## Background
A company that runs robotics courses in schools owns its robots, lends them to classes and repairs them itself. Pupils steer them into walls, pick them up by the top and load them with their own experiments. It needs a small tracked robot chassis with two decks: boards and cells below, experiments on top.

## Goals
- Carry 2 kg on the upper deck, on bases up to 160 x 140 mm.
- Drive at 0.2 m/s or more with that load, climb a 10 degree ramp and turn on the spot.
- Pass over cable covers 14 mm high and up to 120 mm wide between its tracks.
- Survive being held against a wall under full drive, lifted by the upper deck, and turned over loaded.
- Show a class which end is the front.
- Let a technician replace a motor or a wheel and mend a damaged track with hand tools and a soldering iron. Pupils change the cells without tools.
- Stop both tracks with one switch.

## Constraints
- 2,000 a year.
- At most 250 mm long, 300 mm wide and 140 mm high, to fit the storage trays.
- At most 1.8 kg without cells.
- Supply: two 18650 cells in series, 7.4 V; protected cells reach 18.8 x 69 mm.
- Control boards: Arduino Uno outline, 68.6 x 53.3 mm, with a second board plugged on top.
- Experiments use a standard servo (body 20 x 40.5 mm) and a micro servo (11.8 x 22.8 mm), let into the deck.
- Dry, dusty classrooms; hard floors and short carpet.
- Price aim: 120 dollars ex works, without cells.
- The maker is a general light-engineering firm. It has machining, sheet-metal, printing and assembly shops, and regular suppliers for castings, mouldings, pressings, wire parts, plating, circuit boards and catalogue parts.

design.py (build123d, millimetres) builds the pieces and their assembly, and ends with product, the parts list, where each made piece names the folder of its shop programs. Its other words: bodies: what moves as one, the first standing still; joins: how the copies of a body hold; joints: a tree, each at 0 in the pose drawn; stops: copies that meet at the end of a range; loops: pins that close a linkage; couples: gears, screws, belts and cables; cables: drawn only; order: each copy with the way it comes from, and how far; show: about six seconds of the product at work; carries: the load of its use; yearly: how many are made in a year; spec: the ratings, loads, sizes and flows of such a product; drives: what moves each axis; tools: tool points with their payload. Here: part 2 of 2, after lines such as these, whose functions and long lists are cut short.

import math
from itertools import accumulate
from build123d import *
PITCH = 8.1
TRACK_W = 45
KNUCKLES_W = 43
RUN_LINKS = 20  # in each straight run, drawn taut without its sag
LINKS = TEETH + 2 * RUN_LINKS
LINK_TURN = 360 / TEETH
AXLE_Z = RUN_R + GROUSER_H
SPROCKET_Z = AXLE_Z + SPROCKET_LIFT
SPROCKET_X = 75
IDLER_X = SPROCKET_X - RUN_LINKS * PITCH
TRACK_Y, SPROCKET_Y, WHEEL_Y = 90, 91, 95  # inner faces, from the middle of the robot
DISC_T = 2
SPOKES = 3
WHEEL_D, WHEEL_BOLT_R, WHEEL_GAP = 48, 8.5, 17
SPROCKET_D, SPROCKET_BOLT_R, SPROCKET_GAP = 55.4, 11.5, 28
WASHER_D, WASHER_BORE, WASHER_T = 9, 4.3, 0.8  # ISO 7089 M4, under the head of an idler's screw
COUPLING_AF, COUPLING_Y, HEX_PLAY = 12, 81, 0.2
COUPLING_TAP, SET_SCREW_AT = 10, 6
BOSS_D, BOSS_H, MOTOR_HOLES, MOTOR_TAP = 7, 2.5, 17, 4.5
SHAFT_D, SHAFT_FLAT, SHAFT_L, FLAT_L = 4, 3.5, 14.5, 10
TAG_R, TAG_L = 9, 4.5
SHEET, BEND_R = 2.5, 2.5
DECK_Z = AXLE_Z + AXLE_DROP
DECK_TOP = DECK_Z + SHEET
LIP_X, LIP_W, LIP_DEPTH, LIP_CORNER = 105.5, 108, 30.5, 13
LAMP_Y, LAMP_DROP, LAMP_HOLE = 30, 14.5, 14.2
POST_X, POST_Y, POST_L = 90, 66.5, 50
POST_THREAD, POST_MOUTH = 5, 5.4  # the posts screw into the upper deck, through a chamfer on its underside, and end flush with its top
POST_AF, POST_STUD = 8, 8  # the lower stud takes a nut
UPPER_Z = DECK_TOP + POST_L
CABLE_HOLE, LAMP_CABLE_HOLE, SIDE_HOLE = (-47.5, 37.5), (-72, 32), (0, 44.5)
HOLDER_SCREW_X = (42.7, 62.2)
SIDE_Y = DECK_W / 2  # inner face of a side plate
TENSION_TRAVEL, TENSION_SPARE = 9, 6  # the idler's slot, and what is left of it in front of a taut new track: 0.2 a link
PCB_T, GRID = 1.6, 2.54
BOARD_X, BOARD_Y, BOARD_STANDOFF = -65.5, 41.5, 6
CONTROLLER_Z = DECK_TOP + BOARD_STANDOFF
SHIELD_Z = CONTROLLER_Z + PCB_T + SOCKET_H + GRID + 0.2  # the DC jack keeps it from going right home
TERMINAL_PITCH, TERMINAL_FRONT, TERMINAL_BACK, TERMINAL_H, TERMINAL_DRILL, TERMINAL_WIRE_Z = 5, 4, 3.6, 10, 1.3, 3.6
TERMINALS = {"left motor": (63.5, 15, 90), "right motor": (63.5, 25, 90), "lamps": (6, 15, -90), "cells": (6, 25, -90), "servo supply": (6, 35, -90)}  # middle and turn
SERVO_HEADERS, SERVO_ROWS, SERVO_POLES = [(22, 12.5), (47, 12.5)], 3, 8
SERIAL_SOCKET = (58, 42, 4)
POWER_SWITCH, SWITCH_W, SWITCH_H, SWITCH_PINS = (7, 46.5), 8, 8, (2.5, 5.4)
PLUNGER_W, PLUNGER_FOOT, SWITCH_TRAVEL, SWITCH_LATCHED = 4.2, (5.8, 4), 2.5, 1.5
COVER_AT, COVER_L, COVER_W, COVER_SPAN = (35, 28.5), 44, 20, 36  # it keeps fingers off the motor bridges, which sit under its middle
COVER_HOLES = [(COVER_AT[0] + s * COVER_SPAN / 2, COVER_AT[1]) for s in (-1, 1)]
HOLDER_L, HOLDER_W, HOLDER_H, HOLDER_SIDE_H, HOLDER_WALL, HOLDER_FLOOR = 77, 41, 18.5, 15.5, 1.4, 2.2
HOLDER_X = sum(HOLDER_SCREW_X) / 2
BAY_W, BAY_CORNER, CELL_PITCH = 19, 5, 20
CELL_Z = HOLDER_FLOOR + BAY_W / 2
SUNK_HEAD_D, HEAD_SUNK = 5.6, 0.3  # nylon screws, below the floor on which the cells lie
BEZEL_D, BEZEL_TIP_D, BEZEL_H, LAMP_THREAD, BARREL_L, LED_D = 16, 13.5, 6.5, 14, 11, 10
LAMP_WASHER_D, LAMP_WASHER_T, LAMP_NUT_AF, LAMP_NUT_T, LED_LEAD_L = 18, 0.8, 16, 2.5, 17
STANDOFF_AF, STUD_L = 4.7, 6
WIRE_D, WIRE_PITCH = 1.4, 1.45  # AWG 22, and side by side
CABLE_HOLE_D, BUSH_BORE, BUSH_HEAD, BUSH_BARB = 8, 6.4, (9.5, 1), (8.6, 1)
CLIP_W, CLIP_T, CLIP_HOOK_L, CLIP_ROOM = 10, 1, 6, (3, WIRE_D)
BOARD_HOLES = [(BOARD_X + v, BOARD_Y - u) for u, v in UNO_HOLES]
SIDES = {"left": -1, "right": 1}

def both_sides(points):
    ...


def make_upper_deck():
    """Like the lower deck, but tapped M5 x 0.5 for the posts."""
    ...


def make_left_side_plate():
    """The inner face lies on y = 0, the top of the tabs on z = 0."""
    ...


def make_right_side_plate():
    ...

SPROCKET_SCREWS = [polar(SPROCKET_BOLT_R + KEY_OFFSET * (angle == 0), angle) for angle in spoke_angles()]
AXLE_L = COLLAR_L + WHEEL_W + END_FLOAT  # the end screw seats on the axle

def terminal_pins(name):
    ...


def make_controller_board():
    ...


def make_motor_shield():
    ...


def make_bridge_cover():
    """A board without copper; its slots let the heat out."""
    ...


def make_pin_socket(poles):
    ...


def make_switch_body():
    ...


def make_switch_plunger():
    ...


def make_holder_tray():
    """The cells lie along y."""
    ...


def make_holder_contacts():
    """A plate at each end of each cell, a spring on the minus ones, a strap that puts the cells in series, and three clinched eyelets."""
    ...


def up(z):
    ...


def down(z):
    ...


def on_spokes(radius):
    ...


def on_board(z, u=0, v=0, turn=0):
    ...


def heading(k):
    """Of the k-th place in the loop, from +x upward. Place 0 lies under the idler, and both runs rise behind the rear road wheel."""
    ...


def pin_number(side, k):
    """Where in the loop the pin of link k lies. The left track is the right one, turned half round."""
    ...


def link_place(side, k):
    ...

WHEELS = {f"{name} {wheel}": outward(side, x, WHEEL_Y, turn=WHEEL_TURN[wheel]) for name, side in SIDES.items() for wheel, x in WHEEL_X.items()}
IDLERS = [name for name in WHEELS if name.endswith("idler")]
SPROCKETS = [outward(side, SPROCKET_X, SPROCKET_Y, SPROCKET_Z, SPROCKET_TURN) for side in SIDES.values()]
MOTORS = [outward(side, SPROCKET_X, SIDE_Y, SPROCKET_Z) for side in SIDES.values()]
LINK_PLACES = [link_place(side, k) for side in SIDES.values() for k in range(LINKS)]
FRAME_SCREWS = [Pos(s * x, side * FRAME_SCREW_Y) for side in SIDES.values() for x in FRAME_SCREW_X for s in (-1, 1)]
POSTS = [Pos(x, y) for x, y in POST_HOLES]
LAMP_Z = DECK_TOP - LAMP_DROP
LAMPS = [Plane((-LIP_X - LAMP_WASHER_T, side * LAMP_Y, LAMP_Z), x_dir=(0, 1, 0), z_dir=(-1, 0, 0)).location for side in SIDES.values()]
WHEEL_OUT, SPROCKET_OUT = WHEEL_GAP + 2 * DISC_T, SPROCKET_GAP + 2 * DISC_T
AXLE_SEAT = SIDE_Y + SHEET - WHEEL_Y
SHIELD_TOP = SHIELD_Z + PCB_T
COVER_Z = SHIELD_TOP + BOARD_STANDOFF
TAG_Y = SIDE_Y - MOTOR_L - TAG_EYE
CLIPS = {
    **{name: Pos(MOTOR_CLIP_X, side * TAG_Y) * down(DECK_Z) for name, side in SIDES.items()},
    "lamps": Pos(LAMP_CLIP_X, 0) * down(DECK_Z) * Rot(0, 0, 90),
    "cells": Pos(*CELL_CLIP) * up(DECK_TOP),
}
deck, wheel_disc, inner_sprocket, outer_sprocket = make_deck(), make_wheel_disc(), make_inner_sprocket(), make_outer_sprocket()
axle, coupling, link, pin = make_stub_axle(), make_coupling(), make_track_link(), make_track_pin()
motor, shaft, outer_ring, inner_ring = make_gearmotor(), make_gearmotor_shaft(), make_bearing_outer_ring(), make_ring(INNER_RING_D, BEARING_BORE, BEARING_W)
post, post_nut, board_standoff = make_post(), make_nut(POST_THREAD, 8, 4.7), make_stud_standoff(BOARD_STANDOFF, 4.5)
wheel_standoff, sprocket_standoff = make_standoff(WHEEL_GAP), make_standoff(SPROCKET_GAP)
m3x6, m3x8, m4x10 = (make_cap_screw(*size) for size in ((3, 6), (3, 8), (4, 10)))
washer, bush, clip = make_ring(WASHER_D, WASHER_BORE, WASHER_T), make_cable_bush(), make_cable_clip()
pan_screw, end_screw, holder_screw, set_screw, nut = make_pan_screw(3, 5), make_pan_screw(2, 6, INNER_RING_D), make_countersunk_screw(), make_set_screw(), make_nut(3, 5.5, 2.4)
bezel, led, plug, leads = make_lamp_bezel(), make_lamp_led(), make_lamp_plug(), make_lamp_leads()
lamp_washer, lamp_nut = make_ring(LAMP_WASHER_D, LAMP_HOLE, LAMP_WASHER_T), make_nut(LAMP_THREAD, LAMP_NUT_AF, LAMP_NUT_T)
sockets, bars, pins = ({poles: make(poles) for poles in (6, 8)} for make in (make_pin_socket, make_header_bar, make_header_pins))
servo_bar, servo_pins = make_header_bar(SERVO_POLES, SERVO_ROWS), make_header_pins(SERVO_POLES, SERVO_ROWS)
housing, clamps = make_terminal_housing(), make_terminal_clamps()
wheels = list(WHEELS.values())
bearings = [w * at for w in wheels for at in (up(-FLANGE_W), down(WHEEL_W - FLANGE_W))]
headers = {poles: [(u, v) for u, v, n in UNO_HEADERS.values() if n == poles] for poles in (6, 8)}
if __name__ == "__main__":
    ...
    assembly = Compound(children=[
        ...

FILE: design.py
        Location((0, 0, UPPER_Z), (0, 0, 180)) * make_upper_deck(),  # Upper deck-1
        Location((0, -SIDE_Y, DECK_Z)) * make_left_side_plate(),  # Left side plate-1
        Location((0, SIDE_Y, DECK_Z)) * make_right_side_plate(),  # Right side plate-1
        *[at * up(DECK_TOP) * m3x8 for at in FRAME_SCREWS],  # Frame screw
        *[at * down(DECK_Z - SHEET) * nut for at in FRAME_SCREWS],  # Frame nut
        *[at * up(DECK_TOP) * post for at in POSTS],  # Post
        *[at * down(DECK_Z) * post_nut for at in POSTS],  # Post nut
        *[at * motor for at in MOTORS],  # Gearmotor
        *[at * Pos(s * MOTOR_HOLES / 2, 0, SHEET) * m3x6 for at in MOTORS for s in (-1, 1)],  # Motor screw
        *[at * up(SIDE_Y - SPROCKET_Y) * shaft for at in SPROCKETS],  # Gearmotor shaft
        *[at * up(COUPLING_Y - SPROCKET_Y) * Rot(0, 0, 90) * coupling for at in SPROCKETS],  # Coupling
        *[at * Location((SHAFT_D / 2 - SHAFT_FLAT - 4, 0, COUPLING_Y + SET_SCREW_AT - SPROCKET_Y), (0, -90, 0)) * set_screw for at in SPROCKETS],  # Set screw
        *[at * inner_sprocket for at in SPROCKETS],  # Inner sprocket
        *[at * up(DISC_T + SPROCKET_GAP) * outer_sprocket for at in SPROCKETS],  # Outer sprocket
        *[at * Pos(x, y, DISC_T) * sprocket_standoff for at in SPROCKETS for x, y in SPROCKET_SCREWS],  # Sprocket standoff
        *[at * Pos(x, y) * face * m3x8 for at in SPROCKETS for face in (down(0), up(SPROCKET_OUT)) for x, y in SPROCKET_SCREWS],  # Sprocket screw
        *[at * up(SPROCKET_OUT) * m4x10 for at in SPROCKETS],  # Hub screw
        *[WHEELS[name] * down(AXLE_SEAT - SHEET) * washer for name in IDLERS],  # Axle washer
        *[at * up(AXLE_SEAT) * axle for at in wheels],  # Stub axle
        *[at * down(AXLE_SEAT - SHEET - WASHER_T * (name in IDLERS)) * m4x10 for name, at in WHEELS.items()],  # Axle screw
        *[at * face * wheel_disc for at in wheels for face in (down(DISC_T), up(DISC_T + WHEEL_GAP))],  # Wheel disc
        *[at * spoke * up(DISC_T) * wheel_standoff for at in wheels for spoke in on_spokes(WHEEL_BOLT_R)],  # Wheel standoff
        *[at * spoke * face * m3x8 for at in wheels for face in (down(0), up(WHEEL_OUT)) for spoke in on_spokes(WHEEL_BOLT_R)],  # Wheel screw
        *[at * outer_ring for at in bearings],  # Bearing outer ring
        *[at * inner_ring for at in bearings],  # Bearing inner ring
        *[at * up(AXLE_SEAT + AXLE_L) * end_screw for at in wheels],  # Axle end screw
        *[at * link for at in LINK_PLACES],  # Track link
        *[at * Location((0, KNUCKLES_W, 0), (-90, 0, 0)) * pin for at in LINK_PLACES],  # Track pin
        *[at * bezel for at in LAMPS],  # Lamp bezel
        *[at * led for at in LAMPS],  # Lamp LED
        *[at * plug for at in LAMPS],  # Lamp plug
        *[at * leads for at in LAMPS],  # Lamp leads
        *[at * down(0) * lamp_washer for at in LAMPS],  # Lamp washer
        *[at * down(-LAMP_WASHER_T - SHEET) * Rot(0, 0, 90) * lamp_nut for at in LAMPS],  # Lamp nut
        *[Pos(x, y, DECK_Z) * bush for x, y in both_sides([CABLE_HOLE])],  # Cable bush
        *[at * clip for at in CLIPS.values()],  # Cable clip
        Location((HOLDER_X, 0, DECK_TOP)) * make_holder_tray(),  # Cell holder-1
        Location((HOLDER_X, 0, DECK_TOP)) * make_holder_contacts(),  # Cell holder contacts-1
        *[Pos(x, 0, DECK_TOP + HOLDER_FLOOR - HEAD_SUNK) * holder_screw for x in HOLDER_SCREW_X],  # Holder screw
        *[Pos(x, 0) * down(DECK_Z) * nut for x in HOLDER_SCREW_X],  # Holder nut
        *[Pos(x, y) * down(CONTROLLER_Z) * board_standoff for x, y in BOARD_HOLES],  # Board standoff
        *[Pos(x, y, CONTROLLER_Z + PCB_T) * pan_screw for x, y in BOARD_HOLES],  # Board screw
        *[Pos(x, y) * down(DECK_Z) * nut for x, y in BOARD_HOLES],  # Board nut
        on_board(CONTROLLER_Z) * make_controller_board(),  # Controller board-1
        *[on_board(CONTROLLER_Z + PCB_T, u, v) * sockets[8] for u, v in headers[8]],  # Long socket
        *[on_board(CONTROLLER_Z + PCB_T, u, v) * sockets[6] for u, v in headers[6]],  # Short socket
        on_board(SHIELD_Z) * make_motor_shield(),  # Motor shield-1
        *[on_board(COVER_Z, u, v) * down(0) * board_standoff for u, v in COVER_HOLES],  # Cover standoff
        *[on_board(SHIELD_Z, u, v) * down(0) * nut for u, v in COVER_HOLES],  # Cover nut
        on_board(COVER_Z, *COVER_AT) * make_bridge_cover(),  # Bridge cover-1
        *[on_board(COVER_Z + PCB_T, u, v) * pan_screw for u, v in COVER_HOLES],  # Cover screw
        *[on_board(SHIELD_Z, u, v) * down(0) * bars[8] for u, v in headers[8]],  # Long header
        *[on_board(SHIELD_Z, u, v) * down(0) * pins[8] for u, v in headers[8]],  # Long header pins
        *[on_board(SHIELD_Z, u, v) * down(0) * bars[6] for u, v in headers[6]],  # Short header
        *[on_board(SHIELD_Z, u, v) * down(0) * pins[6] for u, v in headers[6]],  # Short header pins
        *[on_board(SHIELD_TOP, u, v) * servo_bar for u, v in SERVO_HEADERS],  # Servo header
        *[on_board(SHIELD_TOP, u, v) * servo_pins for u, v in SERVO_HEADERS],  # Servo header pins
        on_board(SHIELD_TOP, *SERIAL_SOCKET[:2]) * make_pin_socket(SERIAL_SOCKET[2]),  # Serial socket-1
        *[on_board(SHIELD_TOP, *at) * housing for at in TERMINALS.values()],  # Terminal block
        *[on_board(SHIELD_TOP, *at) * clamps for at in TERMINALS.values()],  # Terminal clamps
        on_board(SHIELD_TOP, *POWER_SWITCH) * make_switch_body(),  # Power switch-1
        on_board(SHIELD_TOP, *POWER_SWITCH) * make_switch_plunger(),  # Power switch plunger-1
    ])


# ---- The product
def copies(name, count, group=0):
    """The copies of a piece in the given one of its like groups."""
    return [f"{name}-{group * count + k + 1}" for k in range(count)]


def thread(male, d, pitch, start, end, x=0):
    return {"male": male, "d": d, "pitch": pitch, "from": [x, 0, start], "to": [x, 0, end]}


def made(folder, material, finish, **more):
    return {"folder": folder, "material": material, "finish": finish, **more}


def bought(name, material, finish, grams, **more):
    return {"bought": name, "material": material, "finish": finish, "grams": grams, **more}


def standard(name):
    return {"bought": name, "finish": "stainless steel"}


def standoff(length, grams):
    return bought(f"hexagon standoff M3 x {length}, female-female, 4.7 across flats", "brass", "nickel", grams, threads=[thread(False, 3, 0.5, 0, 7.5), thread(False, 3, 0.5, length, length - 7.5)])


def stud_standoff(length, depth, grams):
    threads = [thread(False, 3, 0.5, 0, depth), thread(True, 3, 0.5, length + 0.5, length + STUD_L)]
    return bought(f"male-female hexagon standoff M3 x {length} + {STUD_L}, 4.7 across flats", "brass", "brass", grams, threads=threads)


GOLD, PLATE = "#d2a62a anodised aluminium", "aluminium 5052-H32"
GEARMOTOR = "DC gear motor 25GA-370 with spur gearbox, 9 V, 150 rpm, 0.29 N m, 4 mm D shaft"
BEARING = "flanged ball bearing MF74ZZ, 4 x 7 x 2.5"
LAMP = "white LED 10 mm, 3.1 V 20 mA, in a chromed M14 x 1 panel holder"
HOLDER = f"battery holder for two 18650 cells in series, with solder eyelets, {HOLDER_L} x {HOLDER_W} x {HOLDER_H}, 7.4 V"
TERMINAL = "terminal block, 2 poles, pcb 5.00 mm, 300 V, 10 A"
SWITCH = "latching push switch 8 x 8, two poles, 30 V 0.1 A"

pieces = {
    "Deck": made("deck", PLATE, GOLD),
    "Upper deck": made("upper_deck", PLATE, GOLD),
    "Left side plate": made("left_side_plate", PLATE, GOLD),
    "Right side plate": made("right_side_plate", PLATE, GOLD),
    "Wheel disc": made("wheel_disc", PLATE, GOLD),
    "Inner sprocket": made("inner_sprocket", PLATE, GOLD),
    "Outer sprocket": made("outer_sprocket", PLATE, GOLD),
    "Coupling": made("coupling", "brass C360", "nickel"),
    "Stub axle": made("stub_axle", "stainless steel 303", "stainless steel"),
    "Track link": made("track_link", "acetal (POM)", "black plastic"),
    "Track pin": made("track_pin", "stainless steel 304", "stainless steel"),
    "Controller board": made("controller_board", "FR4", "#14243c plastic"),
    "Motor shield": made("motor_shield", "FR4", "#1d4a78 plastic"),
    "Bridge cover": made("bridge_cover", "FR4", "black plastic"),
    "Gearmotor": bought(GEARMOTOR, "steel", "zinc steel", 94, threads=[thread(False, 3, 0.5, 0, -MOTOR_TAP, s * MOTOR_HOLES / 2) for s in (-1, 1)]),
    "Gearmotor shaft": bought(GEARMOTOR, "steel", "steel", 1.8),
    "Bearing outer ring": bought(BEARING, "bearing steel", "steel", 0.3),
    "Bearing inner ring": bought(BEARING, "bearing steel", "steel", 0.1),
    # A post goes into the upper deck up to its shoulder, with 1 N m and medium threadlocker; its nut takes the same torque
    "Post": bought(f"male-male hexagon standoff M5 x {POST_L}, to order: lower stud M5, {POST_STUD} long, upper stud M5 x 0.5, {SHEET} long, {POST_AF} across flats", "steel 11SMn30", "zinc steel", 23.4,
                   threads=[thread(True, POST_THREAD, 0.8, -0.8, -POST_STUD), thread(True, POST_THREAD, 0.5, POST_L + 0.5, POST_L + SHEET)]),
    **{name: stud_standoff(BOARD_STANDOFF, 4.5, 1) for name in ("Board standoff", "Cover standoff")},
    "Wheel standoff": standoff(WHEEL_GAP, 2),
    "Sprocket standoff": standoff(SPROCKET_GAP, 3.8),
    # Every steel screw goes in with medium threadlocker, which is listed as no join
    **{name: standard("ISO4762 M3x8") for name in ("Frame screw", "Wheel screw", "Sprocket screw")},
    **{name: standard("ISO4032 M3") for name in ("Frame nut", "Holder nut", "Board nut", "Cover nut")},
    "Post nut": standard("ISO4032 M5"),
    "Motor screw": standard("ISO4762 M3x6"),
    **{name: standard("ISO4762 M4x10") for name in ("Axle screw", "Hub screw")},
    "Axle washer": standard("ISO7089 M4"),
    "Set screw": standard("ISO4026 M3x4"),
    **{name: standard("ISO7045 M3x5") for name in ("Board screw", "Cover screw")},
    "Holder screw": bought("nylon countersunk screw M3 x 8, cross recess", "PA66", "black plastic", 0.07, threads=[thread(True, 3, 0.5, -1.5, -8)]),
    "Axle end screw": bought("pan head screw M2 x 6 with collar, cross recess", "stainless steel", "stainless steel", 0.3, threads=[thread(True, 2, 0.4, 0, -6)]),
    "Lamp bezel": bought(LAMP, "brass", "chrome", 8, threads=[thread(True, LAMP_THREAD, 1, -0.5, -BARREL_L)]),
    "Lamp LED": bought(LAMP, "epoxy", "clear", 1),
    "Lamp plug": bought(LAMP, "PA6", "white plastic", 0.4),
    "Lamp leads": bought(LAMP, "tinned copper", "tin", 0.06),
    "Lamp washer": bought("nylon washer 14.2 x 18 x 0.8", "PA6", "#e8dcc8 plastic", 0.1),
    "Lamp nut": bought("panel nut M14 x 1", "brass", "nickel", 1.4, threads=[thread(False, LAMP_THREAD, 1, 0, LAMP_NUT_T)]),
    "Cell holder": bought(HOLDER, "PP", "black plastic", 13),
    "Cell holder contacts": bought(HOLDER, "spring steel, nickel plated", "nickel", 2, flexible=True),
    "Cable bush": bought("snap bushing (grommet) for an 8 mm hole, bore 6.4, panel to 2.5", "PA66", "black plastic", 0.1, flexible=True),
    "Cable clip": bought("self-adhesive cable clip 10 x 10, for a 3 mm bundle", "PA66", "black plastic", 0.2),
    "Long socket": bought("pin socket 1x8, 2.54 mm pitch, 3 A", "PBT", "black plastic", 0.6),
    "Short socket": bought("pin socket 1x6, 2.54 mm pitch, 3 A", "PBT", "black plastic", 0.5),
    "Serial socket": bought("pin socket 1x4, 2.54 mm pitch, 3 A", "PBT", "black plastic", 0.3),
    **{f"{name} header{part}": bought(f"male pin strip {size}, 2.54 mm pitch, 3 A", material, finish, grams * rows)
       for name, size, rows in (("Long", "1x8", 1), ("Short", "1x6", 1), ("Servo", "3x8", 3))
       for part, material, finish, grams in (("", "PBT", "black plastic", 0.15), (" pins", "brass", "tin", 0.3))},
    "Terminal block": bought(TERMINAL, "PA66", "#1f6fc4 plastic", 0.5),
    "Terminal clamps": bought(TERMINAL, "brass", "tin", 1.2),
    "Power switch": bought(SWITCH, "PA66", "black plastic", 0.7),
    "Power switch plunger": bought(SWITCH, "acetal", "white plastic", 0.1),
}

WHEEL_AXIS = [0, -1, 0]  # a positive turn drives forward
bodies, joints, joins, stops, loops, couples, drives = {"frame": ["Deck-1"]}, [], [], [], [], [], []
order = [
    {"put": ["Deck-1"]},
    {"put": copies("Cable bush", 2) + copies("Cable clip", 3), "from": [0, 0, -1], "travel": 10},
    {"put": ["Cable clip-4"], "from": [0, 0, 1], "travel": 10},
    {"put": copies("Lamp washer", 2), "from": [-1, 0, 0], "travel": 10},
    *[{"put": [f"Lamp {part}-{k}" for part in ("bezel", "LED", "plug", "leads")], "from": [-1, 0, 0], "travel": 30} for k in (1, 2)],
    {"put": copies("Lamp nut", 2), "from": [1, 0, 0], "travel": 25},
    {"put": ["Cell holder-1", "Cell holder contacts-1"], "from": [0, 0, 1], "travel": 30},
    {"put": copies("Holder screw", 2) + copies("Board standoff", 4), "from": [0, 0, 1], "travel": 30},
    {"put": copies("Holder nut", 2) + copies("Board nut", 4), "from": [0, 0, -1], "travel": 20},
]
running_gear = []  # these steps come last: the motors would stand in the way of a socket on the rear posts' nuts


def bend(side, k, steps=0):
    """The angle at the pin of link k when its track has run forward by so many links."""
    pin = pin_number(side, k) + steps
    return heading(pin) - heading(pin - 1)


def put(names, way, travel=20):
    return {"put": names, "from": way, "travel": travel}


# A track is pinned aside in three lengths: one in the sprocket's teeth, and two in jigs that nest the links and back them up.
TRACK_LENGTHS = {"wrap": range(RUN_LINKS - 1, LINKS // 2 + 2), "lower run": range(1, RUN_LINKS - 1), "upper run": range(LINKS // 2 + 2, LINKS + 1)}


def track_length(s, side, name):
    """The steps that pin a length of track, and the pin that is left for its first link."""
    links, pins, steps = copies("Track link", LINKS, s), copies("Track pin", LINKS, s), []
    for k in sorted(pin_number(side, place + (side < 0)) for place in TRACK_LENGTHS[name]):
        steps += [put([links[k % LINKS]], list(-Plane(link_place(side, k)).z_dir), 12), put([pins[k % LINKS]], [0, side, 0], 45)]
    return steps[:1] + steps[2:], steps[1]


for s, (name, side) in enumerate(SIDES.items()):
    out, inward = [0, side, 0], [0, -side, 0]
    one = lambda piece: copies(piece, 1, s)
    screws = copies("Sprocket screw", 2 * SPOKES, s)
    sprocket = [
        {"put": one("Inner sprocket")},
        put(copies("Sprocket standoff", SPOKES, s), out),
        put(screws[:SPOKES], inward),
        put(one("Outer sprocket"), out),
        put(screws[SPOKES:], out),
        put(one("Coupling"), inward, 45),
        put(one("Hub screw"), out),
    ]
    bodies[f"{name} sprocket"] = [c for step in sprocket for c in step["put"]] + one("Set screw") + one("Gearmotor shaft")
    joints.append({"name": f"{name} drive", "type": "hinge", "on": "frame", "moves": f"{name} sprocket", "at": [SPROCKET_X, side * SIDE_Y, SPROCKET_Z], "axis": WHEEL_AXIS})
    # At its own 9 V a motor gives 150 rpm, and 0.216 N m for each ampere over 0.2. On the cells it runs free at 116 rpm, and its bridge stops at 2 A.
    drives.append({"joint": f"{name} drive", "by": one("Gearmotor") + one("Gearmotor shaft"), "rated": 0.29, "peak": 0.38, "speed": 700})
    order += [
        put([f"{name.capitalize()} side plate-1"], [0, 0, -1]),
        put(copies("Frame screw", 4, s), [0, 0, 1]),
        put(copies("Frame nut", 4, s), [0, 0, -1], 10),
    ]
    running_gear += [
        put(one("Gearmotor") + one("Gearmotor shaft"), inward),
        put(copies("Motor screw", 2, s), out),
        {"group": f"{name} sprocket", "steps": sprocket + track_length(s, side, "wrap")[0]},
        put([f"@{name} sprocket"], out),
        put(one("Set screw"), [0, 0, 1], 30),
    ]

for w, (name, place) in enumerate(WHEELS.items()):
    side_name = name.split()[0]
    side, s = SIDES[side_name], list(SIDES).index(side_name)
    out, inward = [0, side, 0], [0, -side, 0]
    discs, outer, inner, screws = copies("Wheel disc", 2, w), copies("Bearing outer ring", 2, w), copies("Bearing inner ring", 2, w), copies("Wheel screw", 2 * SPOKES, w)
    standoffs, (axle_screw, stub, keeper) = copies("Wheel standoff", SPOKES, w), (f"{piece}-{w + 1}" for piece in ("Axle screw", "Stub axle", "Axle end screw"))
    carrier = "frame"
    if name in IDLERS:  # it slides from the slot's rear end until the track is taut, and its screw is tightened last
        carrier, plate, slack = f"{name} axle", f"{side_name.capitalize()} side plate-1", TENSION_SPARE - TENSION_TRAVEL
        bodies[carrier] = [axle_screw, f"Axle washer-{s + 1}", stub, keeper, *inner]
        joints.append({"name": f"{side_name} tension", "type": "slide", "on": "frame", "moves": carrier, "at": [IDLER_X, side * SIDE_Y, AXLE_Z], "axis": [-1, 0, 0],
                       "range": [slack, 0], "holds_by": [stub, plate]})
        stops.append({"joint": f"{side_name} tension", "at": slack, "between": [axle_screw, plate]})
        running_gear.append(put([f"Axle washer-{s + 1}"], inward))
    bodies[name] = discs + outer + standoffs + screws
    joints.append({"name": name, "type": "hinge", "on": carrier, "moves": name, "at": list(place.position), "axis": WHEEL_AXIS})
    joins += [[ring, disc, "press"] for ring, disc in zip(outer, discs)]  # home to the flange, with retaining compound as well
    running_gear += [
        {"group": f"{name} outer disc", "steps": [{"put": discs[1:]}, put([outer[1], inner[1]], out)]},
        {"group": name, "steps": [{"put": discs[:1]}, put([outer[0], inner[0]], inward), put(standoffs, out), put(screws[:SPOKES], inward),
                                  put([f"@{name} outer disc"], out), put(screws[SPOKES:], out)]},
        put([axle_screw], inward),
        put([stub], out),
        put([f"@{name}"], out, 30),
        put([keeper], out),
    ]

DRIVEN_LINK = {"left": 0, "right": RUN_LINKS}
LINK_SWING = (-9, 55)  # from straight, until two links meet
for s, (name, side) in enumerate(SIDES.items()):
    links, pins, first = copies("Track link", LINKS, s), copies("Track pin", LINKS, s), DRIVEN_LINK[name]
    for k in [(first + n) % LINKS for n in range(LINKS)]:
        body, before = f"{name} link {k + 1}", f"{name} link {(k - 1) % LINKS + 1}"
        hinge = {"at": list((link_place(side, k) * Pos(0, KNUCKLES_W / 2)).position), "axis": [0, -side, 0]}
        bodies[body] = [links[k], pins[k]]
        joins.append([pins[k], links[k], "press"])
        if k == first:
            joints.append({"name": f"{name} track", "type": "hinge", "on": "frame", "moves": body, "at": [SPROCKET_X, side * TRACK_Y, SPROCKET_Z], "axis": WHEEL_AXIS, "range": [0, 180], "limp": True})
            couples.append({"follows": f"{name} track", "drive": f"{name} drive", "ratio": 1, "between": [links[k], f"Inner sprocket-{s + 1}"]})
            loops.append({"between": [before, body], **hinge})
        else:
            joints.append({"name": f"{name} hinge {k + 1}", "type": "hinge", "on": before, "moves": body, **hinge, "range": [round(limit - bend(side, k), 1) for limit in LINK_SWING], "limp": True})
    lengths = {length: track_length(s, side, length) for length in TRACK_LENGTHS}
    running_gear += [
        *[{"group": f"{name} {length}", "steps": lengths[length][0]} for length in ("lower run", "upper run")],
        {"put": [f"@{name} lower run"], "path": [[-3, 0, 0], [0, 0, -20]]},
        put([f"@{name} upper run"], [-1, 0, 0], 180),
        *[closing for _, closing in lengths.values()],
    ]

SOCKETS = copies("Long socket", 3) + ["Short socket-1"]
HEADERS = [(f"{size} header-{k}", f"{size} header pins-{k}") for size, k in (("Long", 1), ("Long", 2), ("Long", 3), ("Short", 1))]
SHIELD_UNITS = [*[(f"Servo header-{k}", f"Servo header pins-{k}") for k in (1, 2)], *zip(copies("Terminal block", 5), copies("Terminal clamps", 5)), ("Power switch plunger-1", "Power switch-1"), ("Serial socket-1",)]
joins += [[socket, "Controller board-1", "solder"] for socket in SOCKETS]
joins += [[unit[-1], "Motor shield-1", "solder"] for unit in HEADERS + SHIELD_UNITS]
joins += [[pins, socket, "press"] for (_, pins), socket in zip(HEADERS, SOCKETS)]  # spring contacts, which unplug by hand
joins += [[pins, bar, "press"] for bar, pins in HEADERS + SHIELD_UNITS[:2]]
joins += [[f"Lamp {a}-{k}", f"Lamp {b}-{k}", "press"] for a, b in (("LED", "bezel"), ("plug", "bezel"), ("leads", "plug")) for k in (1, 2)]
BUTTON = ["Power switch plunger-1", "Power switch-1"]
bodies["power button"] = BUTTON[:1]
joints.append({"name": "power", "type": "slide", "on": "frame", "moves": "power button", "at": list(on_board(SHIELD_TOP + SWITCH_H, *POWER_SWITCH).position),
               "axis": [0, 0, -1], "range": [0, SWITCH_TRAVEL], "holds_by": BUTTON})
stops += [{"joint": "power", "at": end, "between": BUTTON} for end in (0, SWITCH_TRAVEL)]
joins += [[bush, "Deck-1", "snap"] for bush in copies("Cable bush", 2)] + [[clip, "Deck-1", "glue"] for clip in copies("Cable clip", len(CLIPS))]

order += [
    {"group": "controller", "steps": [{"put": ["Controller board-1"]}, *[put([socket], [0, 0, 1]) for socket in SOCKETS]]},
    put(["@controller"], [0, 0, 1]),
    put(copies("Board screw", 4), [0, 0, 1]),
    {"group": "shield", "steps": [{"put": ["Motor shield-1"]}, *[put(list(unit), [0, 0, 1]) for unit in SHIELD_UNITS], *[put(list(unit), [0, 0, -1]) for unit in HEADERS],
                                  put(copies("Cover standoff", 2), [0, 0, 1]), put(copies("Cover nut", 2), [0, 0, -1]),
                                  put(["Bridge cover-1"], [0, 0, 1]), put(copies("Cover screw", 2), [0, 0, 1])]},
    put(["@shield"], [0, 0, 1]),
    {"group": "upper deck", "steps": [{"put": ["Upper deck-1"]}, put(copies("Post", 4), [0, 0, -1])]},
    put(["@upper deck"], [0, 0, 1], 40),
    put(copies("Post nut", 4), [0, 0, -1]),
    *running_gear,
]


def track_pose(name, steps):
    """All joints of one side when its track has run forward by so many links."""
    pose = {f"{name} drive": steps * LINK_TURN, f"{name} idler": steps * LINK_TURN}
    pose |= {f"{name} {wheel} road wheel": round(math.degrees(steps * PITCH / (WHEEL_D / 2)), 1) for wheel in ("front", "rear")}
    return pose | {f"{name} hinge {k + 1}": round(bend(SIDES[name], k, steps) - bend(SIDES[name], k), 3) for k in range(LINKS) if k != DRIVEN_LINK[name]}


def run(left, right):
    """Both tracks, link by link."""
    return [{"move": track_pose("left", a) | track_pose("right", b), "seconds": 0.18, "steady": True} for a, b in zip(left, right)]


show = [
    {"move": {"power": SWITCH_TRAVEL}, "seconds": 0.3},
    {"move": {"power": SWITCH_LATCHED}, "seconds": 0.2},
    {"light": True, "seconds": 0.3},
    *run(range(1, 6), range(1, 6)),  # forward
    *run(range(6, 11), range(4, -1, -1)),  # a turn on the spot to the right
    *run([10] * 10, range(1, 11)),  # a curve to the left
    *run(range(9, -1, -1), range(9, -1, -1)),  # backward
]

# ---- Wires
RED, BLACK = "red plastic", "black plastic"
X, Y, Z = Vector(1, 0, 0), Vector(0, 1, 0), Vector(0, 0, 1)


def wire(finish, *way):
    return {"d": WIRE_D, "finish": finish, "through": [["frame", list(Vector(at)), list(heading.normalized())] for at, heading in way]}


def terminal(name, pole):
    """The middle of a clamp; pole 0 is the one in front."""
    return on_board(SHIELD_TOP + TERMINAL_WIRE_Z, *terminal_pins(name)[pole]).position


def in_clip(name, place):
    """Both ends of the hook, for the wire in place -1 or 1."""
    at = Plane(CLIPS[name])
    return [(at.from_local_coords((end * CLIP_W / 2, place * WIRE_PITCH / 2, CLIP_T + WIRE_D / 2)), at.x_dir) for end in (-1, 1)]


def in_bush(side, k):
    """Down through a bush, in the k-th of its four places."""
    x, y = CABLE_HOLE[0] + (k - 1.5) * WIRE_PITCH, side * CABLE_HOLE[1] + (side > 0)
    return [(Vector(x, y, z), -Z) for z in (DECK_TOP - 0.8, DECK_Z - BUSH_HEAD[1])]


def motor_wire(name, pole, finish):
    side, clamp = SIDES[name], terminal(f"{name} motor", pole)
    k = pole + side + 1
    tag = Vector(SPROCKET_X, side * TAG_Y, SPROCKET_Z + (2 * pole - 1) * TAG_R)
    return wire(finish, (clamp, -Y), (clamp - 3.5 * Y, -Y), (clamp + (0, -9, -2.7), -Y - 1.3 * Z), *in_bush(-1, k),
                ((CABLE_HOLE[0] + 11, -CABLE_HOLE[1], DECK_Z - 25 + 5.5 * k), X), *in_clip(name, 2 * pole - 1), (tag - 8 * X, X), (tag, X))


def right_drop(name, pole):
    """From a clamp on the right, down past the edge of the boards."""
    clamp = terminal(name, pole)
    return [(clamp, Y), (clamp + 3.5 * Y, Y), ((clamp.X, BOARD_Y + 3.5, clamp.Z - 6), -Z)]


def cell_wire(pole, finish):
    """It lies on the deck."""
    eyelet, clip = Vector(HOLDER_X + (0.5 - pole) * CELL_PITCH, HOLDER_L / 2, DECK_TOP + CELL_Z), in_clip("cells", 1 - 2 * pole)
    low = Vector(terminal("cells", pole).X + 12, clip[0][0].Y, clip[0][0].Z)
    return wire(finish, *right_drop("cells", pole), (low, X), *clip, (eyelet + (-7, 7, -3), X + Z / 2), (eyelet, -Y))


def lamp_drop(pole):
    bush = in_bush(1, pole + 1)
    return [*right_drop("lamps", pole), (bush[0][0] + (0, 2.2, 4.2), -Y - 0.7 * Z), *bush]


def lamp_lead(side, outer):
    return Vector(LED_LEAD_L - LIP_X - LAMP_WASHER_T - 1, side * (LAMP_Y + (GRID if outer else -GRID) / 2), LAMP_Z)


# Rails: 7.4 V (8.4 full, 6 empty) from two protected 18650 cells, through the 4 A fuse and two MOSFETs, which the power switch works
# and which block reversed cells, to the bridges and the lamps. The peak of 4.3 A leaves 6.1 V there, and 4.8 V from empty cells.
# A diode feeds the controller, so that its DC jack can't charge the cells; its regulators give 5 V and 3.3 V, 0.3 A in all.
# The servo headers have a terminal of their own, which is free. All three terminals on the right have their minus in front.
# Left and right gearmotor: one DRV8251A bridge each (from 4.5 V), limited to 2 A and cut off 2 s into a jam, through a red and a black AWG 22 wire.
# Lamps: in series, 10 to 18 mA through a resistor on the shield. The power switch is the stop: it cuts the bridges' supply.
# The wires are soldered and sleeved at motors, lamps and holder, and go into their terminals before the upper deck is fitted; they stand in no step of the order
cables = [
    motor_wire("left", 0, RED), motor_wire("left", 1, BLACK), motor_wire("right", 0, BLACK), motor_wire("right", 1, RED),
    cell_wire(0, BLACK), cell_wire(1, RED),
    wire(BLACK, *lamp_drop(0), ((CABLE_HOLE[0] - 12, 36, LAMP_Z), -X), (lamp_lead(1, True) + 8 * X, -X), (lamp_lead(1, True), -X)),
    wire(RED, *lamp_drop(1), ((CABLE_HOLE[0] - 3, 28, DECK_Z - 9), -Y - X / 2), *in_clip("lamps", 1), (lamp_lead(-1, True) + 8 * X, -X), (lamp_lead(-1, True), -X)),
    wire(BLACK, (lamp_lead(1, False), X), (lamp_lead(1, False) + 10 * (X - Y), -Y), (lamp_lead(-1, False) + 10 * (X + Y), -Y), (lamp_lead(-1, False), -X)),
]

PAYLOAD_KG = 2

product = {
    "name": "Double-deck tracked robot chassis",
    "yearly": 2000,
    "pieces": pieces,
    "bodies": bodies,
    "joins": joins,
    "joints": joints,
    "stops": stops,
    "loops": loops,
    "couples": couples,
    "drives": drives,
    "tools": [{"on": "Upper deck-1", "at": [0, 0, UPPER_Z + SHEET], "payload_kg": PAYLOAD_KG}],
    "carries": [{"on": ["Upper deck-1"], "newtons": round(9.81 * PAYLOAD_KG)}],
    "cables": cables,
    "order": order,
    "show": show,
    "spec": {"grams": 1600, "size": [None, 2 * (TRACK_Y + TRACK_W), None], "volts": 7.4},
}
